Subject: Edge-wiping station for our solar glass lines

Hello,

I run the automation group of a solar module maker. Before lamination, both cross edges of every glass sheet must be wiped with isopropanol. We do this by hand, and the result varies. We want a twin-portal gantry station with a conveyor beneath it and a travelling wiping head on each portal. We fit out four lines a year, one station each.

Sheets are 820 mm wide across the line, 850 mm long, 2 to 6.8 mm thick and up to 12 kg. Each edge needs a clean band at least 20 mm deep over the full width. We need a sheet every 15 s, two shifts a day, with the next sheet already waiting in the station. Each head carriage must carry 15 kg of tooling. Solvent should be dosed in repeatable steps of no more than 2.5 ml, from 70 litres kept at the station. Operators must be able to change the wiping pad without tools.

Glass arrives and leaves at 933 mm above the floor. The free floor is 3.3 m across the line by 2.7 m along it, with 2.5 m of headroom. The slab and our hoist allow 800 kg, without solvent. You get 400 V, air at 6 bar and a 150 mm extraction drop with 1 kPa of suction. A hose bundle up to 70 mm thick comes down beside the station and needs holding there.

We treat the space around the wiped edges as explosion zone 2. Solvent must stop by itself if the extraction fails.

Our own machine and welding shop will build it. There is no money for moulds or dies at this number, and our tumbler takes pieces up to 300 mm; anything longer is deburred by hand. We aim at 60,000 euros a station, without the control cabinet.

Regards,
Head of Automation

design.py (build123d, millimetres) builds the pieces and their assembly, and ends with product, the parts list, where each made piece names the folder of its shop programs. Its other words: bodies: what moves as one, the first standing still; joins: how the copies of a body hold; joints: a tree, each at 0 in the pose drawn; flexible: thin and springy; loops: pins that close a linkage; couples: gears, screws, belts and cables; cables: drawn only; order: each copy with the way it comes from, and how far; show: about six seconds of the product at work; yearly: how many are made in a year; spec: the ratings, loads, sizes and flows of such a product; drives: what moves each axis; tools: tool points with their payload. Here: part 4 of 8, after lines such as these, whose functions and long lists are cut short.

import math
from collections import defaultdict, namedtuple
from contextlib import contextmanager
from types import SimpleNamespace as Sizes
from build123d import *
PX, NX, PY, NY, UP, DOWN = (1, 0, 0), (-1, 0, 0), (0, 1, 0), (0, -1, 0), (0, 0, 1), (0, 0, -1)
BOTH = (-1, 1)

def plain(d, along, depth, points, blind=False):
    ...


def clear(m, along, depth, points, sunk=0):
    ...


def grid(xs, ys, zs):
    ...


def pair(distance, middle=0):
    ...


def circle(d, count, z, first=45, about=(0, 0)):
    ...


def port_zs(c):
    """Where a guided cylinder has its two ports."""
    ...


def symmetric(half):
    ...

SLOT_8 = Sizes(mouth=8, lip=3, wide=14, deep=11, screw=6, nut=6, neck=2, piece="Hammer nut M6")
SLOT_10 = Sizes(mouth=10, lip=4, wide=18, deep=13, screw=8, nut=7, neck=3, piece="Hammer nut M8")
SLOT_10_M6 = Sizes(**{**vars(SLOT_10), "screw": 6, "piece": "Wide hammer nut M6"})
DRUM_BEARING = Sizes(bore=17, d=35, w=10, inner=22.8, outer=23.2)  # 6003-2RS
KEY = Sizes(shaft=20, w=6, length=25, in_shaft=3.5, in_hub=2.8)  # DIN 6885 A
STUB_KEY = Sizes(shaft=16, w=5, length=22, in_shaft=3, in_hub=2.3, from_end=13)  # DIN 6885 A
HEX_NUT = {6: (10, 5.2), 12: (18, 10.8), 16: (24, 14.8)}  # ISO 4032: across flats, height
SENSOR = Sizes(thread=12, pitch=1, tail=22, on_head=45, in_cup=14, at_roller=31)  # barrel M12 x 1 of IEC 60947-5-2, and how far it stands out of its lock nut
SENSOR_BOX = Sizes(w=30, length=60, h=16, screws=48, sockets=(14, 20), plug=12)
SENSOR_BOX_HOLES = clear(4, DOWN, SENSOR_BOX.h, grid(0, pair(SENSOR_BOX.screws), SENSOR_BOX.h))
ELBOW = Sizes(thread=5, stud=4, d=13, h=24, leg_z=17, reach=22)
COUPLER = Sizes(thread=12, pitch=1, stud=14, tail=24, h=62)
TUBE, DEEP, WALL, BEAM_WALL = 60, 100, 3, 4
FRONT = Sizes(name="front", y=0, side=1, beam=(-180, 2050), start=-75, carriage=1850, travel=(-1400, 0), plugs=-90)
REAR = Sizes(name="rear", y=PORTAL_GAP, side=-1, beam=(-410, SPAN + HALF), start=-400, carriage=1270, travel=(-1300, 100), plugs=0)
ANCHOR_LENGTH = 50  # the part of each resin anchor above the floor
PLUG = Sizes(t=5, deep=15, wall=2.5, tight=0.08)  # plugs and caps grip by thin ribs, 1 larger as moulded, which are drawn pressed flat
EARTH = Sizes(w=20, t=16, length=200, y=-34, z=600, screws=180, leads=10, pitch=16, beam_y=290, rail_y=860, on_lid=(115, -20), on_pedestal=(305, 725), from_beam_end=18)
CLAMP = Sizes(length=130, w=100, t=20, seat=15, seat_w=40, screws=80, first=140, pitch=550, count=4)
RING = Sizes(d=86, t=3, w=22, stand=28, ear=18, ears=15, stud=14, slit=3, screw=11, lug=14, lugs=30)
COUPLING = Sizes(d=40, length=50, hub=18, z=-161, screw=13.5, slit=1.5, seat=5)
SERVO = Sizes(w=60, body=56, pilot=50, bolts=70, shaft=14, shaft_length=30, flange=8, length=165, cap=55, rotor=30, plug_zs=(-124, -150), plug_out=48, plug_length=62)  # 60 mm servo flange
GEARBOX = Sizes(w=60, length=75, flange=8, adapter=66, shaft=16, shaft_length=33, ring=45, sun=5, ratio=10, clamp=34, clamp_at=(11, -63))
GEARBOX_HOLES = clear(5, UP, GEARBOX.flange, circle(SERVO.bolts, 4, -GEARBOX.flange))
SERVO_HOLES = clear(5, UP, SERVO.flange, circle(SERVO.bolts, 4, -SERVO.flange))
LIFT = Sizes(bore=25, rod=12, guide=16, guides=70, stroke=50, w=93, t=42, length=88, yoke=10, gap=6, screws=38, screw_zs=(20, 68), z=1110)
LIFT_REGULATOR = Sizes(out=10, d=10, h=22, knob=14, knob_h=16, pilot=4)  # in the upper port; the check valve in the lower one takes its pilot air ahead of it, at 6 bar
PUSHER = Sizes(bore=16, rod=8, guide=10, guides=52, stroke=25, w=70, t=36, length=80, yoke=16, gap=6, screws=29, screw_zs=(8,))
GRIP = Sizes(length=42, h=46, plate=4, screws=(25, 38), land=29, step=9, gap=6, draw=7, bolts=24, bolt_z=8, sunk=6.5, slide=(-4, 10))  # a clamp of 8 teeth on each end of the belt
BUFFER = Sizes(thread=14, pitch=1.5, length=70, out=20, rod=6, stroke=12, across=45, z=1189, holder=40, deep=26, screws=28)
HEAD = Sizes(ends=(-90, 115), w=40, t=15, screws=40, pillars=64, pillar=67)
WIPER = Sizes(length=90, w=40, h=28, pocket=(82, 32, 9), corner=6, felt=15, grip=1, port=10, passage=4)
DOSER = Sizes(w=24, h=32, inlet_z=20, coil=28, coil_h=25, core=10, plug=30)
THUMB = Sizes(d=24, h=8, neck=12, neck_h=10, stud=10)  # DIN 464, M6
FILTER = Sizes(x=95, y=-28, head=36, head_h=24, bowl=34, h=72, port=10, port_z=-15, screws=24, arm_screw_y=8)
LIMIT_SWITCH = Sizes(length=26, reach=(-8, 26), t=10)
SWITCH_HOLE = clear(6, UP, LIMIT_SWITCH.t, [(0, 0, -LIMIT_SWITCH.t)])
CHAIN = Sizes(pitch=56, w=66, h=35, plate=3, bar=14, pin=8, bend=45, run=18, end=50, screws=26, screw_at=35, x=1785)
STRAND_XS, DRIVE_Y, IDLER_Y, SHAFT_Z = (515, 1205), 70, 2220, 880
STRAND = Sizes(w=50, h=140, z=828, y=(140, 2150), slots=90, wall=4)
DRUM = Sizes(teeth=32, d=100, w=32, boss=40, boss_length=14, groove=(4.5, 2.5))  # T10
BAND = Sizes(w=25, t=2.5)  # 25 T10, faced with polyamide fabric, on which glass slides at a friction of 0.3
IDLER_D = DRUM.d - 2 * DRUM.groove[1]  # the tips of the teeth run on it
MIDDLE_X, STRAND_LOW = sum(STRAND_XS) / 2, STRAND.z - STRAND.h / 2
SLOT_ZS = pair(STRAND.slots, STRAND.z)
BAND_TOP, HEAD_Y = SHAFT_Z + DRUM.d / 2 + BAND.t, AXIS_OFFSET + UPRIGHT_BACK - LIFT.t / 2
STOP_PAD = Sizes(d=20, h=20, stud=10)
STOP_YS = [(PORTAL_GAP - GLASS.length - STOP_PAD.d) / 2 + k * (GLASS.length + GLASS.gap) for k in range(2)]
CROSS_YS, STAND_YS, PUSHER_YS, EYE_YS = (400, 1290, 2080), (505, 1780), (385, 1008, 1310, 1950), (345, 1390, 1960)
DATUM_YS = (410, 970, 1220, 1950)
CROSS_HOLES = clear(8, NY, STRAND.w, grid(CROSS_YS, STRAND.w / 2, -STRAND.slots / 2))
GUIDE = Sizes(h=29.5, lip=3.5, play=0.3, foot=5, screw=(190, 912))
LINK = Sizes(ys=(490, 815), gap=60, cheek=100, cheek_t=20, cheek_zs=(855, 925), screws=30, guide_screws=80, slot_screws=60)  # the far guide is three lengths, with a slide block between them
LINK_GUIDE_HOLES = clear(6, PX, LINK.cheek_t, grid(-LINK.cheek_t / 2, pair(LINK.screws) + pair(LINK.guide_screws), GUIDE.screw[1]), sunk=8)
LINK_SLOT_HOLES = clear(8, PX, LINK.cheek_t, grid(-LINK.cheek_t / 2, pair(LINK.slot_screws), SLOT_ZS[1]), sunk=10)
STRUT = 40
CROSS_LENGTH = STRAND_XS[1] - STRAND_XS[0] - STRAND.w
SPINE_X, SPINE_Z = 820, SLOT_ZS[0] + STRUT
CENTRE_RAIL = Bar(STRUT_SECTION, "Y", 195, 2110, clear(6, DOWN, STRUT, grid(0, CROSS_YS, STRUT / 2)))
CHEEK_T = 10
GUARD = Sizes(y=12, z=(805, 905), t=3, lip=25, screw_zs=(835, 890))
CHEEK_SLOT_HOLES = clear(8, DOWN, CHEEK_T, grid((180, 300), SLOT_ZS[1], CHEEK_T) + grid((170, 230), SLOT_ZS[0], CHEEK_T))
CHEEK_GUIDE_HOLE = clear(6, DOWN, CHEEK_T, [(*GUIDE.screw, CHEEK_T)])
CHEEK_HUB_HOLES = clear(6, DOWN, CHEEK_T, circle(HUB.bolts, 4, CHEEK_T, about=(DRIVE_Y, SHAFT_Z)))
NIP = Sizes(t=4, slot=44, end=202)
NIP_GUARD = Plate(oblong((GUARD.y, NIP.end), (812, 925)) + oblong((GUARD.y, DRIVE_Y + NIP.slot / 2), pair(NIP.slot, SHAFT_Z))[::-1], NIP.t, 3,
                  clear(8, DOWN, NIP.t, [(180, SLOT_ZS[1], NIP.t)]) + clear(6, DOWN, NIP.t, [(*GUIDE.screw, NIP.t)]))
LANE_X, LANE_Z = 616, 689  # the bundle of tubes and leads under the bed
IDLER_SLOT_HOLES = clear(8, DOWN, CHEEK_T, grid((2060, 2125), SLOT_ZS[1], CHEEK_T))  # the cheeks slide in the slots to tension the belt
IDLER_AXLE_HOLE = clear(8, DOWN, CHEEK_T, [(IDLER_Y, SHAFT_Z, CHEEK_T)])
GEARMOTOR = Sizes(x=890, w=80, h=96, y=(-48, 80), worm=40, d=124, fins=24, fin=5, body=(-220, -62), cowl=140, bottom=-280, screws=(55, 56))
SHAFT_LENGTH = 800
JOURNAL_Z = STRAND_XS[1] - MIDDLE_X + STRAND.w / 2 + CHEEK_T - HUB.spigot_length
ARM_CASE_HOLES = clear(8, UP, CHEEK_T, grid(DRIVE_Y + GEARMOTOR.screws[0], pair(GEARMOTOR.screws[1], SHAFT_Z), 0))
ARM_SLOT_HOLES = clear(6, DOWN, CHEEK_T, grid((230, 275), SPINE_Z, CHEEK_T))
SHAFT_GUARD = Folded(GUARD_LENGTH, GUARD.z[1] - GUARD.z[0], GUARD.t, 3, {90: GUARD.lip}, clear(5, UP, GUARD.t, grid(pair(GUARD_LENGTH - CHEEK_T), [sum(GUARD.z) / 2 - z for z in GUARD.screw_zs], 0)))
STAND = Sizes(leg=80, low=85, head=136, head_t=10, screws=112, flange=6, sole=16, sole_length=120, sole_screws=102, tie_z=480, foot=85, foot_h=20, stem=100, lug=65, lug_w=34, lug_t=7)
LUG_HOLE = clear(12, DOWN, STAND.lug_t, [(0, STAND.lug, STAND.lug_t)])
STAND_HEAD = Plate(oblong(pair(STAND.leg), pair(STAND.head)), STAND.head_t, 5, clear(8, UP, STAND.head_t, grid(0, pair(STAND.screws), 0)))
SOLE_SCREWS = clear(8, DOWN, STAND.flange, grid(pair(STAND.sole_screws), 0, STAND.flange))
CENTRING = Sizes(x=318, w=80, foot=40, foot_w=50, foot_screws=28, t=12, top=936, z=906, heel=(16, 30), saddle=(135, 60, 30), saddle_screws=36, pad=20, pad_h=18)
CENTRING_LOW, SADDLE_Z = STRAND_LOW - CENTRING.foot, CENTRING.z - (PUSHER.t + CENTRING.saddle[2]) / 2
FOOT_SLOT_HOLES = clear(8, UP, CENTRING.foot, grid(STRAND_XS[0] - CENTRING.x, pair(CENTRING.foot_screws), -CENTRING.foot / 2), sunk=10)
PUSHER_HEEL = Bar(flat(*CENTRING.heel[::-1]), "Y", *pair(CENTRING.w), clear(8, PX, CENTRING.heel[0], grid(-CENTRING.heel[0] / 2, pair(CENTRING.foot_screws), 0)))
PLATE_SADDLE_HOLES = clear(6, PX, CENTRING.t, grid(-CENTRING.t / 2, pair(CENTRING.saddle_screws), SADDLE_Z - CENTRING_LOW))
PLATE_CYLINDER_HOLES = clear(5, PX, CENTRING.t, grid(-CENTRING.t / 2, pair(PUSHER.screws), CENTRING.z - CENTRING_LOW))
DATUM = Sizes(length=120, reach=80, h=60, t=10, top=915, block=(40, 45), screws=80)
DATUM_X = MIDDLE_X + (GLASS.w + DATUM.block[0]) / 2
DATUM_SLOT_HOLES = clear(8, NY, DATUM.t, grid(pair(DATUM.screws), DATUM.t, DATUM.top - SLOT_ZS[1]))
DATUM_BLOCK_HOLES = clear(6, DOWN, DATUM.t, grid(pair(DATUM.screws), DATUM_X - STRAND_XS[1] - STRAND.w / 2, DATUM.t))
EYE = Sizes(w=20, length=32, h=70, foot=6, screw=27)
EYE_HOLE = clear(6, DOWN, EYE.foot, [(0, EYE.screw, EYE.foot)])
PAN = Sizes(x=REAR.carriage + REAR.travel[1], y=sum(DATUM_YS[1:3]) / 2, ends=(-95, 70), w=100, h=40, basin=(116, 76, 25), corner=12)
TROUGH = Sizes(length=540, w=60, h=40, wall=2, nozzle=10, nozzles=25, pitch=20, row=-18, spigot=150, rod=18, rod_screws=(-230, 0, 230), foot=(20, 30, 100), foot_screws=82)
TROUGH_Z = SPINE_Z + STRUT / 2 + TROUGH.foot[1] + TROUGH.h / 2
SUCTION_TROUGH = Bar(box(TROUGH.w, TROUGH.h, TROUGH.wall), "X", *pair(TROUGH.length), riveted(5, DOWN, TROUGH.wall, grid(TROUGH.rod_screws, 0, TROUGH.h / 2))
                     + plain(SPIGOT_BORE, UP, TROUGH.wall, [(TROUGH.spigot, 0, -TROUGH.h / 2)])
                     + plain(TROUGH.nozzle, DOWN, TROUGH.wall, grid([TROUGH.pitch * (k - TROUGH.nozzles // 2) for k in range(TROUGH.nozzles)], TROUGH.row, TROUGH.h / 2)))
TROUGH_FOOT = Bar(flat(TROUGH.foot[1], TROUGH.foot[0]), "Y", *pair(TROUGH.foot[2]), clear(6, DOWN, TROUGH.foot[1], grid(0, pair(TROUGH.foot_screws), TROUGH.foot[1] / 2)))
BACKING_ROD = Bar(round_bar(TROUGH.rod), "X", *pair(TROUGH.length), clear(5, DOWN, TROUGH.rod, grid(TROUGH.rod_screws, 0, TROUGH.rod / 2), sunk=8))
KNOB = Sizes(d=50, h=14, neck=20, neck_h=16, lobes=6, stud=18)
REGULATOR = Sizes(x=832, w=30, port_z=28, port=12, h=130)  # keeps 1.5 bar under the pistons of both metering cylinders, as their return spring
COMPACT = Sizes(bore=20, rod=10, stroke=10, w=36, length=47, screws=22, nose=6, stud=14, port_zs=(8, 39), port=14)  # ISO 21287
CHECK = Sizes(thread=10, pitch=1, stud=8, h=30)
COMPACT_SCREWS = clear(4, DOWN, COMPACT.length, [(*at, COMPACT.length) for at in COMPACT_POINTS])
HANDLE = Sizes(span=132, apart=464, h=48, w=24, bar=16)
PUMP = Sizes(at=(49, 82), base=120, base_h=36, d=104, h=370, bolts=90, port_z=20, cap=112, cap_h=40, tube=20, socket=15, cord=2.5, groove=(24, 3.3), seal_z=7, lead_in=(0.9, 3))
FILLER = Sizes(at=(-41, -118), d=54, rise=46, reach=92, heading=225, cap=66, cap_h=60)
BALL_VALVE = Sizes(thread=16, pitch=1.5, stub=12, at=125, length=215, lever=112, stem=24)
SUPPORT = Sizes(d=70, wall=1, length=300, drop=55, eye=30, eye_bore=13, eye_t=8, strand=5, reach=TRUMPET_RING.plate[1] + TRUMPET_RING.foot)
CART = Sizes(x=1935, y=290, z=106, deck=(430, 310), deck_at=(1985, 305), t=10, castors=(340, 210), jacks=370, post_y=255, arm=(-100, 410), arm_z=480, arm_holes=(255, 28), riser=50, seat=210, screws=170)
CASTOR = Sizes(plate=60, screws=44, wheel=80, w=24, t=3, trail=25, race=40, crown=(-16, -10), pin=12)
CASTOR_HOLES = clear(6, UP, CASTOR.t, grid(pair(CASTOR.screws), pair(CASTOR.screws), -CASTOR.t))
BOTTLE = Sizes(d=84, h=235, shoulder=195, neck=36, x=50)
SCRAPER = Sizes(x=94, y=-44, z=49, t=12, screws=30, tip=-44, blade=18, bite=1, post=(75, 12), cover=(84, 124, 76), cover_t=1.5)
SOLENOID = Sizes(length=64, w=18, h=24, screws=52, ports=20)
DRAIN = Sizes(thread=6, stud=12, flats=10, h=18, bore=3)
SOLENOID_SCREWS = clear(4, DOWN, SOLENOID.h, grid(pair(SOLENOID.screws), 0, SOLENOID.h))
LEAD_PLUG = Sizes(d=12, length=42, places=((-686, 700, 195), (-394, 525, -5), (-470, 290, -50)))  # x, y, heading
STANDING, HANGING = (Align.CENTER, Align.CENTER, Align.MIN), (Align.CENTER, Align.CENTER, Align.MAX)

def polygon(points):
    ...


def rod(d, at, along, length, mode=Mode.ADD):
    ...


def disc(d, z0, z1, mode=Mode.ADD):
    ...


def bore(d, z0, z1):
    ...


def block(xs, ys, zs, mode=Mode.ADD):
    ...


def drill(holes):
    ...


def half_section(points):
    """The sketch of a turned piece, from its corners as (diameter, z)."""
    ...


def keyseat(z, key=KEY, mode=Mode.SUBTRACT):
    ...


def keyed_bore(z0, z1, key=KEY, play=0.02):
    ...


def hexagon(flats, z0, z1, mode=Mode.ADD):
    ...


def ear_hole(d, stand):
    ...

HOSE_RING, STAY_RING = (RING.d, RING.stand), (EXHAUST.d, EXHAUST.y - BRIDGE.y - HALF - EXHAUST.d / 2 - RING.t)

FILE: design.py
def make_belt(centres, d, belt):
    """The back of a toothed belt round two pulleys; its teeth are left out"""
    with BuildPart() as part:
        with BuildSketch():
            SlotCenterToCenter(centres, d + 2 * belt.t)
            SlotCenterToCenter(centres, d, mode=Mode.SUBTRACT)
        extrude(amount=belt.w / 2, both=True)
    return part.part


def make_conveyor_belt():
    """Its teeth are drawn as one band, and left out round the drive drum"""
    centres = IDLER_Y - DRIVE_Y
    with BuildPart() as part:
        with BuildSketch():
            SlotCenterToCenter(centres, DRUM.d + 2 * BAND.t)
            SlotCenterToCenter(centres, IDLER_D, mode=Mode.SUBTRACT)
            with Locations((-centres / 2, 0)):
                Circle(DRUM.d / 2, mode=Mode.SUBTRACT)
        extrude(amount=BAND.w / 2, both=True)
    return part.part


def make_belt_plate():
    with BuildPart() as part:
        Box(GRIP.length, GRIP.h, GRIP.plate, align=HANGING)
        with GridLocations(*GRIP.screws, 2, 2):
            Hole(2)
    return part.part


def pinch_hole(m, y, z):
    return clear(m, NX, COUPLING.d / 2, [(COUPLING.d / 2, y, z)], sunk=COUPLING.d / 2 - COUPLING.seat)


def pinch_threads(holes, m):
    return plain(m, NX, 14, [(-COUPLING.slit / 2, *h.at[1:]) for h in holes])


COUPLING_HOLES = [h for z in pair(COUPLING.length - COUPLING.hub, COUPLING.length / 2) for h in pinch_hole(5, COUPLING.screw, z)]
SUN_HOLE = pinch_hole(4, *GEARBOX.clamp_at)


def make_coupling():
    with BuildPart() as part:
        disc(COUPLING.d - 2, 0, COUPLING.length)
        for z in (0, COUPLING.length - COUPLING.hub):
            disc(COUPLING.d, z, z + COUPLING.hub)
            keyed_bore(z, z + COUPLING.hub, STUB_KEY, play=0)
            block(pair(COUPLING.slit), (0, COUPLING.d), (z, z + COUPLING.hub), Mode.SUBTRACT)
        drill(COUPLING_HOLES + pinch_threads(COUPLING_HOLES, 5))
    return part.part


def bolt_channels(z0, z1):
    for x, y, _ in circle(SERVO.bolts + 14, 4, 0):
        rod(25, (x, y, z0), UP, z1 - z0, Mode.SUBTRACT)


def make_gearbox_case():
    with BuildPart() as part:
        with BuildSketch():
            RectangleRounded(GEARBOX.w, GEARBOX.w, 4)
        extrude(amount=-GEARBOX.length)
        bolt_channels(10 - GEARBOX.length, -GEARBOX.flange)
        with BuildSketch(Plane.XY.offset(-GEARBOX.length)):
            RectangleRounded(GEARBOX.adapter, GEARBOX.adapter, 4)
        extrude(amount=10)
        disc(SERVO.pilot - 0.02, 0, 5)
        bore(20.1, -18, 5)
        bore(GEARBOX.ring, -40, -18)
        bore(26.1, -GEARBOX.length, -40)
        bore(GEARBOX.clamp + 4, -GEARBOX.length, -54)
        rod(8, (0, *GEARBOX.clamp_at), PX, GEARBOX.adapter, Mode.SUBTRACT)
        bore(SERVO.pilot, -GEARBOX.length, 4 - GEARBOX.length)
        drill(GEARBOX_HOLES + plain(5, UP, 10, circle(SERVO.bolts, 4, -GEARBOX.length)))
    return part.part


def make_gearbox_carrier():
    """Output shaft with its key, carrier and three planets."""
    with BuildPart() as part:
        disc(GEARBOX.shaft, 0, GEARBOX.shaft_length)
        keyseat(GEARBOX.shaft_length - STUB_KEY.from_end, STUB_KEY, Mode.ADD)
        disc(20, -19, 7)
        disc(GEARBOX.ring - 3, -25, -18.1)
        for at in circle((GEARBOX.ring + GEARBOX.sun) / 2, 3, -25):
            rod(6, at, DOWN, 2)
            rod((GEARBOX.ring - GEARBOX.sun) / 2 - 0.2, Vector(at) - Vector(UP), DOWN, 12)
    return part.part


def make_gearbox_sun():
    with BuildPart() as part:
        disc(26, 5 - GEARBOX.length, -40)
        disc(GEARBOX.sun, -40, -26)
        disc(GEARBOX.clamp, *pair(14, GEARBOX.clamp_at[1]))
        bore(SERVO.shaft, -GEARBOX.length, SERVO.shaft_length - GEARBOX.length)
        block(pair(COUPLING.slit), (0, GEARBOX.clamp), (-GEARBOX.length, SERVO.shaft_length - GEARBOX.length), Mode.SUBTRACT)
        drill(SUN_HOLE + pinch_threads(SUN_HOLE, 4))
    return part.part


def make_servo_stator():
    with BuildPart() as part:
        with BuildSketch():
            RectangleRounded(SERVO.body, SERVO.body, 5)
        extrude(amount=-SERVO.length)
        with BuildSketch(Plane.XY.offset(-SERVO.length)):  # the encoder's cap
            RectangleRounded(SERVO.body + 2, SERVO.body + 2, 5)
        extrude(amount=SERVO.cap)
        bolt_channels(-SERVO.length, -SERVO.flange)
        with BuildSketch():
            RectangleRounded(SERVO.w + 2, SERVO.w + 2, 4)
        extrude(amount=-SERVO.flange)
        disc(SERVO.pilot - 0.02, 0, 3)
        for z in SERVO.plug_zs:  # angled M17 plugs: power, encoder
            block(pair(24), (-SERVO.plug_out - 11, 0), pair(23, z))
            rod(21, (0, -SERVO.plug_out, z), PX, SERVO.plug_length)
            rod(24, (30, -SERVO.plug_out, z), PX, 16)
        bore(SERVO.shaft + 0.1, -135, 3)
        bore(SERVO.rotor + 1, -100.1, -19.9)
        bore(SERVO.rotor + 6, -140, -130)
        drill(SERVO_HOLES)
    return part.part


def make_servo_rotor():
    with BuildPart() as part:
        disc(SERVO.shaft, -135, SERVO.shaft_length)
        disc(SERVO.rotor, -100, -20)
        disc(SERVO.rotor + 2, -136, -134)  # the encoder's disc
    return part.part


def make_buffer():
    """A shock absorber with its lock nut, which stands on z = 0; its rod is drawn fixed"""
    with BuildPart() as part:
        disc(BUFFER.thread, BUFFER.out - BUFFER.length, BUFFER.out)
        hexagon(17, 0, 5)
        disc(BUFFER.rod, BUFFER.out, BUFFER.out + BUFFER.stroke)
    return part.part


def make_limit_switch():
    with BuildPart() as part:
        block(pair(LIMIT_SWITCH.length), LIMIT_SWITCH.reach, (-LIMIT_SWITCH.t, 0))
        drill(SWITCH_HOLE)
    return part.part


def cylinder_holes(c):
    return clear(6, NY, c.t, grid(pair(c.screws), c.t / 2, c.screw_zs))


PISTON, PISTON_LOW = 14, 12


def make_cylinder_body(c):
    """A guided cylinder that runs out toward -z, with a flow control on each port."""
    with BuildPart() as part:
        Box(c.w, c.t, c.length, align=STANDING)
        chamfer(part.edges().filter_by(Axis.Z), 2)
        for z in port_zs(c):
            rod(12, (c.w / 2, 0, z), PX, 18)
        bore(c.bore, PISTON_LOW, PISTON_LOW + c.stroke + PISTON)
        bore(c.rod + 0.1, 0, PISTON_LOW)
        drill(cylinder_holes(c) + plain(c.guide + 0.1, UP, c.length, grid(pair(c.guides), 0, 0)) + plain(5, DOWN, 10, grid(pair(c.screws), 0, c.length)))
    return part.part


def make_lift_cylinder():
    r, (lower, upper) = LIFT_REGULATOR, port_zs(LIFT)
    x = LIFT.w / 2 + r.out
    with BuildPart() as part:
        add(make_cylinder_body(LIFT))
        rod(r.d, (x, 0, upper), UP, r.h)
        rod(r.knob, (x, 0, upper + r.h), UP, r.knob_h)
        rod(r.pilot, (x, 0, lower), UP, upper - lower)
    return part.part


def make_cylinder_slide(c, holes):
    with BuildPart() as part:
        block(pair(c.w - 2), pair(c.t - 4), (-c.gap - c.yoke, -c.gap))
        disc(c.rod, -c.gap, PISTON_LOW + c.stroke)
        disc(c.bore - 0.1, PISTON_LOW + c.stroke, PISTON_LOW + c.stroke + PISTON)
        for x in pair(c.guides):
            rod(c.guide, (x, 0, -c.gap), UP, c.length + c.gap - 2)
        drill(holes)
    return part.part


LIFT_YOKE_HOLES = plain(6, UP, LIFT.yoke, grid(pair(HEAD.screws), 0, -LIFT.gap - LIFT.yoke))
PUSHER_YOKE_HOLES = plain(6, NY, 12, [(0, PUSHER.t / 2 - 2, -PUSHER.gap - PUSHER.yoke / 2)]) + plain(6, UP, 12, [(0, 0, -PUSHER.gap - PUSHER.yoke)])
SCRAPER_YOKE_HOLES = plain(6, UP, 12, grid(pair(SCRAPER.screws), 0, -PUSHER.gap - PUSHER.yoke))


def elbow_seats(along, points):
    return plain(ELBOW.thread, along, ELBOW.stud + 1, points)


SCRAPER_PORTS = elbow_seats(NX, grid(PUSHER.w / 2 + 18, 0, port_zs(PUSHER)))
SOLENOID_PORTS = elbow_seats(DOWN, grid(pair(SOLENOID.ports), 0, SOLENOID.h))
DOSER_PORT = elbow_seats(PY, [(0, -DOSER.w / 2, DOSER.inlet_z)])
FILTER_HOLES = plain(5, DOWN, 7, grid(pair(FILTER.screws), 0, 0))
BOX_PLUGS = grid(*map(pair, SENSOR_BOX.sockets), SENSOR_BOX.h + SENSOR_BOX.plug)


def make_scraper_cylinder():
    with BuildPart() as part:
        add(make_cylinder_body(PUSHER))
        drill(SCRAPER_PORTS)
    return part.part


def make_station_valve():
    with BuildPart() as part:
        Box(SOLENOID.length, SOLENOID.w, SOLENOID.h, align=STANDING)
        chamfer(part.edges().filter_by(Axis.Z), 1)
        drill(SOLENOID_SCREWS + SOLENOID_PORTS)
    return part.part


def make_elbow():
    with BuildPart() as part:
        disc(ELBOW.d, 6, ELBOW.h)
        fillet(part.edges().sort_by(Axis.Z)[-1], 3)
        disc(ELBOW.thread, -ELBOW.stud, 0)
        hexagon(10, 0, 6)
        rod(ELBOW.d - 2, (0, 0, ELBOW.leg_z), PX, ELBOW.reach)
        rod(ELBOW.d, (ELBOW.reach, 0, ELBOW.leg_z), NX, 3)
        bore(3, -ELBOW.stud, ELBOW.leg_z + 2)
        rod(2.8, (0, 0, ELBOW.leg_z), PX, ELBOW.reach, Mode.SUBTRACT)
    return part.part


def make_dosing_valve():
    with BuildPart() as part:
        block(pair(DOSER.w), pair(DOSER.w), (6, DOSER.h))
        chamfer(part.edges().filter_by(Axis.Z), 2)
        disc(10, 2 - WIPER.port, 0)
        hexagon(17, 0, 6)
        disc(DOSER.core, DOSER.h, DOSER.h + DOSER.coil_h)
        hexagon(14, DOSER.h + DOSER.coil_h, DOSER.h + DOSER.coil_h + 4)
        bore(WIPER.passage, -WIPER.port, DOSER.inlet_z + 2)  # its seat is left out
        rod(3, (0, 0, DOSER.inlet_z), NY, DOSER.w, Mode.SUBTRACT)
        drill(DOSER_PORT)
    return part.part


def make_dosing_coil():
    with BuildPart() as part:
        Box(DOSER.coil, DOSER.coil, DOSER.coil_h, align=STANDING)
        fillet(part.edges().filter_by(Axis.Z), 4)
        block(pair(18), (0, DOSER.plug), pair(18, DOSER.coil_h / 2))
        bore(DOSER.core, 0, DOSER.coil_h)
    return part.part


def make_solvent_filter():
    with BuildPart() as part:
        disc(FILTER.bowl, -FILTER.h, 0)
        fillet(part.edges().sort_by(Axis.Z)[0], 6)
        Box(FILTER.head, FILTER.head, FILTER.head_h, align=HANGING)
        rod(11, (-FILTER.head / 2 - FILTER.port, 0, FILTER.port_z), PX, FILTER.head + 2 * FILTER.port)
        drill(FILTER_HOLES)
    return part.part


def make_barrel_sensor(out):
    """It looks toward -z; its lock nut stands on z = 0."""
    with BuildPart() as part:
        disc(SENSOR.thread, -out, 10)
        hexagon(17, 0, 4)
        disc(9, 10, SENSOR.tail)
    return part.part


def make_sensor_box():
    with BuildPart() as part:
        Box(SENSOR_BOX.w, SENSOR_BOX.length, SENSOR_BOX.h, align=STANDING)
        fillet(part.edges().filter_by(Axis.Z), 3)
        for at in BOX_PLUGS:
            rod(9, at, DOWN, SENSOR_BOX.plug)
        drill(SENSOR_BOX_HOLES)
    return part.part


def make_drain_fitting():
    with BuildPart() as part:
        disc(DRAIN.flats - 0.5, 0, DRAIN.h)
        hexagon(DRAIN.flats, 0, DRAIN.h / 2)
        disc(DRAIN.thread, -DRAIN.stud, 0)
        bore(DRAIN.bore, -DRAIN.stud, DRAIN.h)
    return part.part


def make_lead_plug():
    with BuildPart() as part:
        revolve(half_section([(0, 0), (7, 0), (LEAD_PLUG.d, 12), (LEAD_PLUG.d, LEAD_PLUG.length), (0, LEAD_PLUG.length)]), Axis.Z)
        bore(LEAD_PLUG.d - 3, LEAD_PLUG.length - 8, LEAD_PLUG.length)
    return part.part


def make_thumb_screw():
    with BuildPart() as part:
        disc(THUMB.d, THUMB.neck_h, THUMB.neck_h + THUMB.h)
        chamfer(part.edges().filter_by(GeomType.CIRCLE), 1)
        disc(THUMB.neck, 0, THUMB.neck_h)
        disc(6, -THUMB.stud, 0)
    return part.part


def make_quick_coupling():
    """The bulkhead socket, with its plug in it."""
    with BuildPart() as part:
        disc(22, 12, 34)
        chamfer(part.edges().filter_by(GeomType.CIRCLE), 1.5)
        disc(10, -COUPLER.tail, COUPLER.h)
        disc(COUPLER.thread, -COUPLER.stud, 44)
        hexagon(19, 0, 8)
        hexagon(17, 44, 52)
    return part.part


def chain_cheeks(x, toward, outer):
    """Half a link: two cheeks round the hinge at x. Outer cheeks have the holes, inner ones the pins."""
    face = CHAIN.w / 2 - (0 if outer else CHAIN.plate + 0.2)
    for s in BOTH:
        rod(CHAIN.h, (x, s * face, 0), (0, -s, 0), CHAIN.plate)
        block((x, x + toward * CHAIN.pitch / 2), (s * face, s * (face - CHAIN.plate)), pair(CHAIN.h))
        block((x + toward * (CHAIN.h / 2 + 0.5), x + toward * CHAIN.pitch / 2), (s * CHAIN.w / 2, s * (CHAIN.w / 2 - 2 * CHAIN.plate - 0.2)), pair(CHAIN.h))
        if outer:
            rod(CHAIN.pin + 0.2, (x, s * face, 0), (0, -s, 0), CHAIN.plate, Mode.SUBTRACT)
        else:
            rod(CHAIN.pin, (x, s * face, 0), (0, s, 0), CHAIN.plate)


def make_chain_link():
    with BuildPart() as part:
        chain_cheeks(0, 1, outer=True)
        chain_cheeks(CHAIN.pitch, -1, outer=False)
        for z in pair(CHAIN.h - CHAIN.plate):
            block(pair(CHAIN.bar, CHAIN.pitch / 2), pair(CHAIN.w), pair(CHAIN.plate, z))
    return part.part


def chain_end_holes(toward):
    return clear(5, DOWN, CHAIN.plate, grid(toward * CHAIN.screw_at, pair(CHAIN.screws), CHAIN.plate - CHAIN.h / 2))


def make_chain_end(toward):
    with BuildPart() as part:
        chain_cheeks(0, toward, outer=toward > 0)
        block((toward * 21, toward * CHAIN.end), pair(CHAIN.w), (-CHAIN.h / 2, CHAIN.plate - CHAIN.h / 2))
        drill(chain_end_holes(toward))
    return part.part


DRUM_SCREW_Z = -(DRUM.w + DRUM.boss_length) / 2


def make_drive_drum():
    with BuildPart() as part:
        with BuildSketch():
            Circle(DRUM.d / 2)
            with PolarLocations(DRUM.d / 2, DRUM.teeth):
                Rectangle(2 * DRUM.groove[1], DRUM.groove[0], mode=Mode.SUBTRACT)
        extrude(amount=DRUM.w / 2, both=True)
        disc(DRUM.boss, -DRUM.w / 2 - DRUM.boss_length, 0)
        keyed_bore(-DRUM.w / 2 - DRUM.boss_length, DRUM.w / 2)
        rod(6, (0, 0, DRUM_SCREW_Z), NX, DRUM.boss / 2, Mode.SUBTRACT)
    return part.part


GEARMOTOR_HOLES = plain(8, PX, 14, grid(-GEARMOTOR.w / 2, GEARMOTOR.screws[0], pair(GEARMOTOR.screws[1])))


def make_gearmotor():
    g = GEARMOTOR
    with BuildPart() as part:
        block(pair(g.w), g.y, pair(g.h))
        fillet(part.edges().filter_by(Axis.X), 12)
        rod(g.w - 4, (0, g.worm, g.body[1]), UP, 30)
        with BuildSketch(Plane.XY.offset(g.body[0])), Locations((0, g.worm)):
            Circle(g.d / 2)
            with PolarLocations(g.d / 2, g.fins):
                Rectangle(2 * g.fin, 4)
        extrude(amount=g.body[1] - g.body[0] - 12)
        rod(g.d - 10, (0, g.worm, g.body[1]), DOWN, 14)
        for z, flats in ((g.bottom, g.cowl - 30), (g.bottom + 22, g.cowl), (g.body[0], g.cowl)):  # fan cowl
            with BuildSketch(Plane.XY.offset(z)), Locations((0, g.worm)):
                RegularPolygon(flats / 2, 8, major_radius=False, rotation=22.5)
        loft(ruled=True)
        block(pair(96), (g.worm + 50, g.worm + 145), (-195, -95))  # terminal box
        block((-g.d / 2 - g.fin - 1, 0), pair(50, g.worm), (-205, -105))  # rating plate's pad
        rod(35.1, (-g.w / 2, 0, 0), PX, g.w, Mode.SUBTRACT)
        rod(64.2, (-10.1, 0, 0), PX, 20.2, Mode.SUBTRACT)
        drill(GEARMOTOR_HOLES)
    return part.part


def make_gearmotor_quill():
    with BuildPart() as part:
        disc(35, *pair(GEARMOTOR.w + 4))
        disc(64, *pair(20))  # the worm wheel
        keyed_bore(*pair(GEARMOTOR.w + 4))
    return part.part


def make_swivel_foot():
    with BuildPart() as part:
        revolve(half_section([(0, 0), (STAND.foot, 0), (STAND.foot, 7), (34, STAND.foot_h), (0, STAND.foot_h)]), Axis.Z)
        with BuildSketch():
            SlotCenterPoint((0, STAND.lug / 2), LUG_HOLE[0].at[:2], STAND.lug_w)
        extrude(amount=STAND.lug_t)
        drill(LUG_HOLE)
    return part.part


def make_foot_stem():
    with BuildPart() as part:
        disc(16, 0, STAND.stem)
        hexagon(19, 0, 12)
    return part.part


def make_stop_pad():
    with BuildPart() as part:
        disc(STOP_PAD.d, 0, STOP_PAD.h)
        fillet(part.edges().sort_by(Axis.Z)[-1], 2)
        disc(6, -STOP_PAD.stud, 0)
    return part.part


def make_photo_eye():
    with BuildPart() as part:
        Box(EYE.w, EYE.length, EYE.h, align=STANDING)
        block(pair(EYE.w), (0, EYE.screw + 9), (0, EYE.foot))
        bore(12, EYE.h - 1, EYE.h)
        drill(EYE_HOLE)
    return part.part


def make_metering_cylinder():
    c = COMPACT
    with BuildPart() as part:
        Box(c.w, c.w, c.length, align=STANDING)
        chamfer(part.edges().filter_by(Axis.Z), 2)
        for z in c.port_zs:
            rod(9, (0, -c.w / 2, z), NY, c.port)
        bore(c.bore, PISTON_LOW, PISTON_LOW + c.stroke + PISTON)
        bore(c.rod + 0.1, 0, PISTON_LOW)
        drill(COMPACT_SCREWS)
    return part.part


def make_metering_slide():
    c = COMPACT
    with BuildPart() as part:
        disc(c.bore - 0.1, PISTON_LOW + c.stroke, PISTON_LOW + c.stroke + PISTON)
        disc(c.rod, -c.nose, PISTON_LOW + c.stroke)
        disc(8, -c.nose - c.stud, -c.nose)
    return part.part


def make_check_valve():
    with BuildPart() as part:
        disc(CHECK.thread, -CHECK.stud, 0)
        hexagon(14, 0, 18)
        disc(12, 18, CHECK.h)
        bore(4, -CHECK.stud, CHECK.h)  # ball and spring are left out
    return part.part


def make_air_regulator():
    r = REGULATOR
    with BuildPart() as part:
        disc(r.w, r.h - 28, r.h)
        fillet(part.edges().sort_by(Axis.Z)[-1], 4)
        disc(20, r.port_z, r.h - 28)
        block(pair(r.w), pair(r.w), pair(r.w + 10, r.port_z))
        hexagon(13, 0, 8)
        disc(8, -RING.stud, 0)
        rod(13, (0, -r.w / 2 - r.port, r.port_z), PY, r.w + 2 * r.port)
    return part.part


def make_waste_bottle():
    b = BOTTLE
    with BuildPart() as part:
        for wall, mode in ((0, Mode.ADD), (1.5, Mode.SUBTRACT)):
            revolve(half_section([(0, wall), (b.d - 2 * wall, wall), (b.d - 2 * wall, b.shoulder - wall), (b.neck - 2 * wall, b.h - 20 - wall), (b.neck - 2 * wall, b.h), (0, b.h)]), Axis.Z, mode=mode)
    return part.part


def make_star_knob(m, stud):
    with BuildPart() as part:
        with BuildSketch(Plane.XY.offset(KNOB.neck_h)):
            Circle(KNOB.d / 2)
            with PolarLocations(KNOB.d / 2 + 2, KNOB.lobes):
                Circle(8, mode=Mode.SUBTRACT)
        extrude(amount=KNOB.h)
        disc(KNOB.neck, 0, KNOB.neck_h)
        if stud:
            disc(m, -stud, 0)
    return part.part


JACK = Sizes(d=70, h=18, top=150)


def make_jack_foot():
    with BuildPart() as part:
        revolve(half_section([(0, 0), (JACK.d, 0), (JACK.d, 10), (24, JACK.h), (12, JACK.h), (12, JACK.top), (0, JACK.top)]), Axis.Z)
    return part.part


CASTOR_AXLE = (CASTOR.trail, 0, CASTOR.wheel / 2 - CART.z)


def make_castor_plate():
    low, high = CASTOR.crown
    with BuildPart() as part:
        Box(CASTOR.plate, CASTOR.plate, CASTOR.t, align=HANGING)
        fillet(part.edges().filter_by(Axis.Z), 5)
        disc(CASTOR.race, high + 0.05, 0)  # the balls of its races are left out
        disc(CASTOR.pin, low - 1, 0)
        disc(CASTOR.pin + 8, low - 4, low - 0.05)
        drill(CASTOR_HOLES)
    return part.part


def make_castor_fork():
    low, high = CASTOR.crown
    with BuildPart() as part:
        with BuildSketch(Plane.XZ) as cheek:
            add(polygon([(-16, high), (18, high), (CASTOR.trail + 12, CASTOR_AXLE[2] - 9), (CASTOR.trail - 9, CASTOR_AXLE[2] - 9), (-16, low - 8)]))
            fillet(cheek.vertices().group_by(Axis.Y)[0], 6)
        extrude(amount=CASTOR.w / 2 + 3, both=True)
        block(pair(2 * CASTOR.wheel), pair(CASTOR.w + 0.4), (-CART.z, low), Mode.SUBTRACT)
        disc(CASTOR.race + 6, low, high)
        bore(CASTOR.pin + 0.1, low, high)
        rod(8, Vector(CASTOR_AXLE) - Vector(0, CASTOR.w / 2 + 5, 0), PY, CASTOR.w + 10)
    return part.part


def make_castor_wheel():
    with BuildPart() as part:
        disc(CASTOR.wheel, *pair(CASTOR.w))
        fillet(part.edges().filter_by(GeomType.CIRCLE), 5)
        bore(8.1, *pair(CASTOR.w))
    return part.part


HANDLE_HOLES = plain(8, UP, 14, grid(pair(HANDLE.span), 0, 0))


def make_handle():
    x = HANDLE.span / 2
    with BuildPart() as part:
        with BuildSketch(Plane.XZ) as side:
            add(polygon(symmetric([(x - 18, HANDLE.h - HANDLE.bar), (x - 11, 0), (x + 13, 0), (x + 2, HANDLE.h)])))
            fillet(side.vertices().filter_by(lambda v: v.Y > 1), 9)
        extrude(amount=HANDLE.w / 2, both=True)
        drill(HANDLE_HOLES)
    return part.part


PUMP_HOLES = plain(6, UP, 12, circle(PUMP.bolts, 4, 0))
PUMP_NECK = plain(48, DOWN, 9, [(0, 0, PUMP.base_h)])
PUMP_PORT = plain(BALL_VALVE.thread, PY, BALL_VALVE.stub + 3, [(0, -PUMP.base / 2, PUMP.port_z)])


def make_pump_head():
    with BuildPart() as part:
        disc(PUMP.base, 0, PUMP.base_h)
        chamfer(part.edges().sort_by(Axis.Z)[-1], 3)
        bore(PUMP.tube + 0.2, 0, PUMP.port_z + 5)
        bore(PUMP.groove[0], *pair(PUMP.groove[1], PUMP.seal_z))
        rod(8, (0, 0, PUMP.port_z), NY, PUMP.base / 2, Mode.SUBTRACT)
        drill(PUMP_HOLES + PUMP_PORT + PUMP_NECK)
    return part.part


def make_pump_motor():
    with BuildPart() as part:
        disc(PUMP.d, PUMP.base_h, PUMP.h + 8)
        rod(PUMP_NECK[0].d, PUMP_NECK[0].at, DOWN, PUMP_NECK[0].depth - 1)
    return part.part


def make_dust_cap(inside, outside, height):
    with BuildPart() as part:
        disc(outside, 4 - height, 4)
        fillet(part.edges().sort_by(Axis.Z)[-1], 5)
        bore(inside - PLUG.tight, -height, 0)
        bore(inside - 16, 2, 4)
        bore(4, 0, 4)  # vent
    return part.part


def make_ball_valve():
    """Nipple, valve and hose coupling, along z."""
    v = BALL_VALVE
    with BuildPart() as part:
        disc(v.thread, -v.stub, v.length)
        hexagon(22, 0, 10)
        hexagon(25, v.at - 28, v.at + 28)
        disc(32, v.at - 14, v.at + 14)
        hexagon(24, v.at + 40, v.at + 56)
        disc(26, v.length - 26, v.length)
        rod(12, (0, 0, v.at), NX, v.stem)
        bore(8, -v.stub, v.length)  # the ball is left out
    return part.part


def make_valve_lever():
    with BuildPart() as part:
        disc(22, 0, 9)
        with BuildSketch(), Locations((BALL_VALVE.lever / 2, 0)):
            SlotOverall(BALL_VALVE.lever, 14)
        extrude(amount=6)
    return part.part


def make_filler_elbow():
    bend = FILLER.rise - 6
    with BuildPart() as part:
        with BuildLine(Plane.XZ):
            FilletPolyline((0, 0), (0, FILLER.rise), (FILLER.reach + 10, FILLER.rise), radius=bend)
        with BuildSketch():
            Circle(FILLER.d / 2)
            Circle(FILLER.d / 2 - 2, mode=Mode.SUBTRACT)
        sweep()
    return part.part


def make_support_grip():
    """Its eye stands on z = 0, and its sleeve hangs toward -y; a thin tube stands for the mesh."""
    s = SUPPORT
    eye, rim = Vector(0, 4 - s.eye / 2, s.eye_t / 2), Vector(0, -s.drop - 5, s.reach - (s.d + s.wall) / 2)
    with BuildPart() as part:
        disc(s.eye, 0, s.eye_t)
        rod(s.strand, eye, rim - eye, (rim - eye).length)
        rod(s.d + 2 * s.wall, (0, -s.drop, s.reach), NY, s.length)
        rod(s.d, (0, 0, s.reach), NY, s.drop + s.length, Mode.SUBTRACT)
        bore(s.eye_bore, 0, s.eye_t)
    return part.part


def make_level_switch():
    with BuildPart() as part:
        disc(12, 0, 20)
        hexagon(22, -8, 0)
        disc(8, -560, -8)
        disc(30, -545, -515)
    return part.part


# ======================================================================== Assembly, step by step
# Screws in what moves, and in gearboxes, rails and cylinders, are set with medium thread lock; fluid threads with PTFE tape.

PLACES, STUDS, BODIES = defaultdict(list), defaultdict(list), defaultdict(list, frame=[])
JOINS, JOINTS, LOOPS, COUPLES, DRIVES, TOOLS = [], [], [], [], [], []
STEPS = [[]]


def on(origin, x_dir, z_dir):
    return Plane(origin, x_dir=x_dir, z_dir=z_dir).location


def point(place, at):
    return (place * Pos(Vector(at))).position


def heading(place, way):
    return point(place, way) - place.position


def listed(vector):
    return [round(v, 4) + 0.0 for v in vector]


def copy(piece, place, body="frame"):
    PLACES[piece].append(place)
    BODIES[body].append(f"{piece}-{len(PLACES[piece])}")
    return BODIES[body][-1]


def step(copies, way=UP, travel=60, **how):
    STEPS[-1].append({"put": list(copies), **({} if {"in_place", "path"} & set(how) else {"from": listed(way), "travel": travel}), **how})
    return copies


def put(piece, place, way=UP, travel=60, body="frame", **how):
    return step([copy(piece, place, body)], way, travel, **how)[0]


def join(kind, first, *others):
    JOINS.extend([first, other, kind] for other in others)
    return first


@contextmanager
def bench(name, way=UP, travel=300, **how):
    """What is put inside is built aside, and then goes on as one."""
    STEPS.append([])
    yield
    steps = STEPS.pop()
    STEPS[-1].append({"group": name, "steps": steps})
    step(["@" + name], way, travel, **how)


def reverse(holes):
    """The same through holes, entered from their other end."""
    return [h._replace(at=Vector(h.at) + Vector(h.along) * h.depth, along=-Vector(h.along)) for h in holes]


def seat(place, hole, lift=0):
    return place * Plane(Vector(hole.at) + Vector(hole.along) * (hole.sink_depth - lift), z_dir=-Vector(hole.along)).location


def screws(size, place, holes, body="frame", kind="Cap screw", washer=0, under="Washer", **how):
    way, (m, length) = -heading(place, holes[0].along), size.split("x")
    if washer:
        step([copy(f"{under} {m}", seat(place, h), body) for h in holes], way, 20 + holes[0].sink_depth, **how)
    return step([copy(f"{kind} {size}", seat(place, h, washer), body) for h in holes], way, int(length) + holes[0].sink_depth + 5, **how)


def hammer_nuts(slot, place, holes, run):
    """A nut behind each hole, dropped into the slot that lies along run, and turned a quarter."""
    for h in holes:
        inward, at = heading(place, h.along), point(place, Vector(h.at) + Vector(h.along) * (h.depth + slot.lip))
        put(slot.piece, on(at, run, inward), -inward, 20, turn={"at": listed(at), "axis": listed(inward), "angle": 90})


def rivet_nuts(host, bar):
    """Set from outside with a pulling tool, after painting."""
    piece, _, number = host.rpartition("-")
    place = PLACES[piece][int(number) - 1]
    join("crimp", host, *(put(f"Rivet nut M{h.nut}", seat(place, h), -heading(place, h.along), 20) for h in bar.holes if h.nut))


def earth_stud(host, at, way, lead="bar"):
    STUDS[lead].append(Plane(at, z_dir=way).location)
    join("weld", put("Earth stud", STUDS[lead][-1], way, 20), host)


def anchors(place, holes):
    """Resin anchors, which draw the plate onto the floor; their part in the floor is left out"""
    tops = [point(place, h.at) for h in holes]
    step([copy("Anchor stud", Pos(p.X, p.Y, ANCHOR_LENGTH)) for p in tops])
    step([copy("Nut M12", Pos(p)) for p in tops])


def bearing(place, way, inner_body, outer_body, kind="Bearing"):
    return step([copy(f"{kind} inner ring", place, inner_body), copy(f"{kind} outer ring", place, outer_body)], way, 80)


def joint(name, kind, at, axis, carrier="frame", **more):
    JOINTS.append({"name": name, "type": kind, "on": carrier, "moves": name, "at": listed(at), "axis": listed(axis), **more})
    return name


def cylinder(kind, c, name, place, way, carrier="frame"):
    parts = step([copy(f"{kind} cylinder", place, carrier), copy(f"{kind} slide", place, name)], way, 100)
    pull, push = (round(0.6 * math.pi * (c.bore ** 2 - d ** 2) / 4) for d in (c.rod, 0))  # at 6 bar
    joint(name, "slide", place.position, heading(place, DOWN), carrier, range=[0, c.stroke])
    DRIVES.append({"joint": name, "by": parts, "rated": pull, "peak": push, "speed": 200 if c is LIFT else 100})
    return name


def set_screw(place, at, out, d, body="frame"):
    """It comes in against out, and its tip bears on a rod of d whose axis runs through at."""
    put("Set screw M6x10", place * Plane(Vector(at) + Vector(out) * (d / 2 + 10), z_dir=out).location, heading(place, out), 30, body)


def screw_in(piece, place, holes, body="frame"):
    for h in holes:
        put(piece, seat(place, h), -heading(place, h.along), 50, body)


def elbow(piece, place, hole, toward, body="frame"):
    put(piece, place * on(hole.at, toward, -Vector(hole.along)), -heading(place, hole.along), 20, body)


def sensor_box(place, body="frame"):
    put("Sensor box", place, heading(place, UP), 30, body)
    screws("M4x25", place, SENSOR_BOX_HOLES, body)


def duct(piece, bar, place):
    way = heading(place, PY)
    base = put(piece, place, way, 40)
    screws("M5x12", place, bar.holes[:2], kind="Button screw")
    join("snap", put(piece + " lid", place, way, 30), base)
    return base


def glass_pad(place, body):
    pad = seat(place, PUSHER_YOKE_HOLES[0])
    put("Glass pad", pad, body=body)
    screws("M6x30", pad, clear(6, DOWN, CENTRING.pad_h, [(0, 0, CENTRING.pad_h)]), body, washer=1.6)

def conveyor_bed():
    beams = [Pos(x, 0, STRAND.z) * Rot(0, 0, 90) for x in STRAND_XS]
    put("Conveyor beam", beams[0])
    step([copy("Crossmember", Pos(MIDDLE_X, y, SLOT_ZS[0])) for y in CROSS_YS], PX)
    put("Conveyor beam", beams[1], PX)
    for beam, holes, guides in zip(beams, (CROSS_HOLES, reverse(CROSS_HOLES)), (["Belt guide"], ["First guide", "Middle guide", "Last guide"])):
        screws("M8x70", beam, holes, washer=1.6)
        for guide in guides:
            put(guide, Pos(0, 0, STRAND.h / 2) * beam, PY, STRAND.y[1])
    for y in LINK.ys:
        cheek = Pos(STRAND_XS[1] - (STRAND.w + LINK.cheek_t) / 2, y, 0)
        hammer_nuts(SLOT_10, cheek, LINK_SLOT_HOLES, PY)
        put("Guide link", Pos(STRAND_XS[1], y, STRAND.z + (STRAND.h + GUIDE.h) / 2))
        put("Link cheek", cheek, NX)
        screws("M8x20", cheek, LINK_SLOT_HOLES)
        screws("M6x25", cheek, LINK_GUIDE_HOLES)
    spine = Pos(SPINE_X, 0, SPINE_Z)
    hammer_nuts(SLOT_8, spine, CENTRE_RAIL.holes, PX)
    put("Centre rail", spine)
    screws("M6x50", spine, CENTRE_RAIL.holes, washer=3, under="Heavy washer")
    for y in STAND_YS:
        heads = [Pos(x, y, STRAND_LOW - STAND.head_t) for x in STRAND_XS]
        for head in heads:
            hammer_nuts(SLOT_10, head, STAND_HEAD.holes, PY)
        with bench(f"stand at {y}", DOWN):
            tie = put("Stand tie", Pos(MIDDLE_X, y, STAND.tie_z))
            for x, head, way in zip(STRAND_XS, heads, (NX, PX)):
                leg = put("Stand leg", Pos(x, y, STAND.low), way)
                join("weld", leg, tie, put("Stand head", head), put("Stand flange", Pos(x, y, STAND.low), DOWN))
            for x in STRAND_XS:
                put("Stand sole", Pos(x, y, STAND.low - STAND.sole), DOWN)
                screws("M8x20", Pos(x, y, STAND.low), SOLE_SCREWS)
                put("Nut M16", Pos(x, y, STAND.low - STAND.sole - HEX_NUT[16][1]), DOWN)
                step([copy("Swivel foot", Pos(x, y, 0)), copy("Foot stem", Pos(x, y, STAND.foot_h))], DOWN, 120)
        for head in heads:
            screws("M8x20", head, STAND_HEAD.holes)


def conveyor_drive():
    turning = joint("conveyor", "hinge", (MIDDLE_X, DRIVE_Y, SHAFT_Z), PX)
    along = lambda x, s=1: on((x, DRIVE_Y, SHAFT_Z), DOWN, (s, 0, 0))
    case, arm = Pos(GEARMOTOR.x, DRIVE_Y, SHAFT_Z), on((SPINE_X + STRUT / 2, 0, 0), PY, PX)
    hammer_nuts(SLOT_8, arm, ARM_SLOT_HOLES, PY)
    drums = []
    with bench("conveyor drive", NY, 400):
        shaft = put("Conveyor shaft", along(MIDDLE_X), body=turning)
        put("Key", along(GEARMOTOR.x), DOWN, body=turning)
        motor = step([copy("Gearmotor", case), copy("Gearmotor quill", along(GEARMOTOR.x), turning)], PX, SHAFT_LENGTH)
        put("Torque arm", arm, NX)
        screws("M8x20", arm, ARM_CASE_HOLES)
        for x, s in zip(STRAND_XS, BOTH):
            put("Key", along(x), DOWN, body=turning)
            drums.append(put("Drive drum", along(x, s), (s, 0, 0), 120, turning))
            put("Set screw M6x10", Pos(x + s * DRUM_SCREW_Z, DRIVE_Y, SHAFT_Z + KEY.shaft / 2 + 10), body=turning)
            join("press", bearing(along(MIDDLE_X + s * JOURNAL_Z, s), (s, 0, 0), turning, "frame", "Drum bearing")[0], shaft)  # by its inner ring; the hub then slides over it
    screws("M6x20", arm, ARM_SLOT_HOLES)
    DRIVES.append({"joint": turning, "by": motor, "rated": 30, "peak": 45, "speed": 336})
    for x, s, drum, name in zip(STRAND_XS, BOTH, drums, ("near idler", "far idler")):
        cheek_at = lambda side: on((x + side * (STRAND.w + CHEEK_T) / 2 - CHEEK_T / 2, 0, 0), PY, PX)
        entered = lambda holes, side: holes if side > 0 else reverse(holes)
        hub = along(x + s * (STRAND.w / 2 + CHEEK_T), s)
        hammer_nuts(SLOT_10, cheek_at(s), entered(CHEEK_SLOT_HOLES, s), PY)
        with bench(f"cheek at {x}", (s, 0, 0), 80):
            put("Bearing hub", hub)
            put("Drive cheek", cheek_at(s), (-s, 0, 0))
            screws("M6x20", cheek_at(s), entered(CHEEK_HUB_HOLES, -s))
        screws("M8x20", cheek_at(s), entered(CHEEK_SLOT_HOLES, s))
        screws("M6x25", cheek_at(s), entered(CHEEK_GUIDE_HOLE, s))
        nip = on((x - s * (STRAND.w + NIP.t) / 2 - NIP.t / 2, 0, 0), PY, PX)
        hammer_nuts(SLOT_10, nip, entered(NIP_GUARD.holes[:1], -s), PY)
        put("Nip guard", nip, PY, 90)
        for size, hole in zip(("M8x16", "M6x20"), entered(NIP_GUARD.holes, -s)):
            screws(size, nip, [hole])
        axle = on((x, IDLER_Y, SHAFT_Z), PY, PX)
        joint(name, "hinge", axle.position, PX)
        for side in BOTH:
            hammer_nuts(SLOT_10, cheek_at(side), entered(IDLER_SLOT_HOLES, side), PY)
            put("Idler cheek", cheek_at(side), (side, 0, 0))
            screws("M8x20", cheek_at(side), entered(IDLER_SLOT_HOLES, side))
        with bench(name, PY, 150):
            idler = put("Idler drum", axle, body=name)
            for side in BOTH:  # each bearing is pressed in by its outer ring, and slides on the axle
                ring = axle * Pos(0, 0, side * (DRUM.w - DRUM_BEARING.w) / 2 - DRUM_BEARING.w / 2)
                join("press", idler, bearing(ring, (side, 0, 0), "frame", name, "Drum bearing")[1])
                if side < 0:
                    put("Idler axle", axle, PX)
        for side in BOTH:
            screws("M8x20", cheek_at(side), entered(IDLER_AXLE_HOLE, side))
        belt = put("Conveyor belt", on((x, (DRIVE_Y + IDLER_Y) / 2, SHAFT_Z), PY, PX), in_place="threaded")  # threaded through the beam and closed by its pin joint; drawn at rest
        COUPLES.append({"follows": name, "drive": turning, "between": [idler, drum], "belt": belt})
    guard = on((MIDDLE_X, GUARD.y - GUARD.t, sum(GUARD.z) / 2), PX, PY)
    put("Shaft guard", guard, NY)
    screws("M5x12", guard, SHAFT_GUARD.holes, kind="Button screw")


PUSHER_PLACES = [on((CENTRING.x + CENTRING.t + PUSHER.length, y, CENTRING.z), NY, NX) for y in PUSHER_YS]
STOPS = [(f"{name} {k}", on((x, y, SLOT_ZS[1] + PUSHER.screw_zs[0]), PY, DOWN), way)
         for k, y in enumerate(STOP_YS, 1) for name, x, way in zip(("stop", "far stop"), pair(CROSS_LENGTH - PUSHER.t, MIDDLE_X), (PX, NX))]
TROUGH_PLACES = [Pos(MIDDLE_X, p.y + p.side * HEAD_Y, TROUGH_Z) * Rot(0, 0, 90 - 90 * p.side) for p in (FRONT, REAR)]


def conveyor_fittings():
    for k, (y, place) in enumerate(zip(PUSHER_YS, PUSHER_PLACES), 1):
        foot, plate = Pos(CENTRING.x, y, STRAND_LOW - CENTRING.foot / 2), Pos(CENTRING.x + CENTRING.t / 2, y, CENTRING_LOW)
        heel = Pos(CENTRING.x - CENTRING.heel[0] / 2, y, CENTRING_LOW + CENTRING.heel[1] / 2)
        hammer_nuts(SLOT_10, foot, FOOT_SLOT_HOLES, PY)
        with bench(f"centring unit {k}", DOWN):
            put("Pusher foot", foot)
            put("Pusher plate", plate, NX)
            put("Pusher heel", heel, NX)
            screws("M8x40", heel, PUSHER_HEEL.holes)
            put("Pusher saddle", Pos(CENTRING.x + CENTRING.t, y, SADDLE_Z))
            screws("M6x25", plate, PLATE_SADDLE_HOLES)
            cylinder("Pusher", PUSHER, f"pusher {k}", place, UP)
            screws("M5x20", plate, PLATE_CYLINDER_HOLES)
            glass_pad(place, f"pusher {k}")
        screws("M8x40", foot, FOOT_SLOT_HOLES)
    for name, place, way in STOPS:
        holes = cylinder_holes(PUSHER) if way == PX else reverse(cylinder_holes(PUSHER))
        hammer_nuts(SLOT_10_M6, place, holes, PY)
        cylinder("Pusher", PUSHER, name, place, way)
        screws("M6x45", place, holes)
        put("Stop pad", seat(place, PUSHER_YOKE_HOLES[1]), body=name)
    for y in (*DATUM_YS, PAN.y):
        bracket = on((STRAND_XS[1] + STRAND.w / 2, y, DATUM.top), PY, DOWN)
        hammer_nuts(SLOT_10, bracket, DATUM_SLOT_HOLES, PY)
        put("Datum bracket", bracket, PX)
        screws("M8x20", bracket, DATUM_SLOT_HOLES)
        if y in DATUM_YS:
            put("Datum block", Pos(DATUM_X, y, DATUM.top + DATUM.block[1] / 2) * Rot(0, 0, 90))
            screws("M6x25", bracket, DATUM_BLOCK_HOLES)
        else:
            put("Drip pan", Pos(PAN.x, y, DATUM.top - DATUM.t - PAN.h / 2), DOWN)
            screws("M6x25", bracket, reverse(DATUM_BLOCK_HOLES))
    for k, place in enumerate(TROUGH_PLACES, 1):
        foot, backing = Pos(SPINE_X, place.position.Y, SPINE_Z + (STRUT + TROUGH.foot[1]) / 2), place * Pos(0, 0, (TROUGH.h + TROUGH.rod) / 2)
        hammer_nuts(SLOT_8, foot, TROUGH_FOOT.holes, PY)
        with bench(f"trough {k}"):
            trough = put("Suction trough", place)
            join("weld", trough, put("Trough foot", foot, DOWN), put("Trough spigot", place * Pos(TROUGH.spigot, 0, -TROUGH.h / 2), DOWN))
            for s in BOTH:
                join("press", put("Trough plug", Pos(place.position) * on((s * TROUGH.length / 2, 0, 0), PY, (s, 0, 0)), (s, 0, 0)), trough)
            rivet_nuts(trough, SUCTION_TROUGH)
            put("Backing rod", backing)
            screws("M5x20", backing, BACKING_ROD.holes)
        screws("M6x40", foot, TROUGH_FOOT.holes, washer=1.6)
    for y in EYE_YS:
        eye = Pos(SPINE_X, y, SPINE_Z + STRUT / 2)
        hammer_nuts(SLOT_8, eye, EYE_HOLE, PY)
        put("Photo eye", eye)
        screws("M6x16", eye, EYE_HOLE)
    for y in CROSS_YS[:2]:
        hanger = on((LANE_X, y, SLOT_ZS[0] - STRUT / 2), PX, DOWN)
        hammer_nuts(SLOT_8, hanger, clear(6, DOWN, 0, [(0, 0, 0)]), PX)
        put("Bundle clamp", hanger, DOWN)
        screws("M6x16", hanger, ear_hole(*HOSE_RING))
    for x in STRAND_XS:  # each washer clamps an earth lug on a spot scraped bare; the lug is left out
        lug, hole = on((x, EARTH.beam_y, STRAND_LOW), PX, DOWN), clear(8, DOWN, 0, [(0, 0, 0)])
        hammer_nuts(SLOT_10, lug, hole, PY)
        screws("M8x12", lug, hole, washer=1.6)


def clamp_xs(p):
    return [p.start + CLAMP.first + CLAMP.pitch * k for k in range(CLAMP.count)]


def flange_at(p, x, z, out):
    return on((x, p.y + p.side * (DEEP / 2 + out), z), PX, (0, p.side, 0))
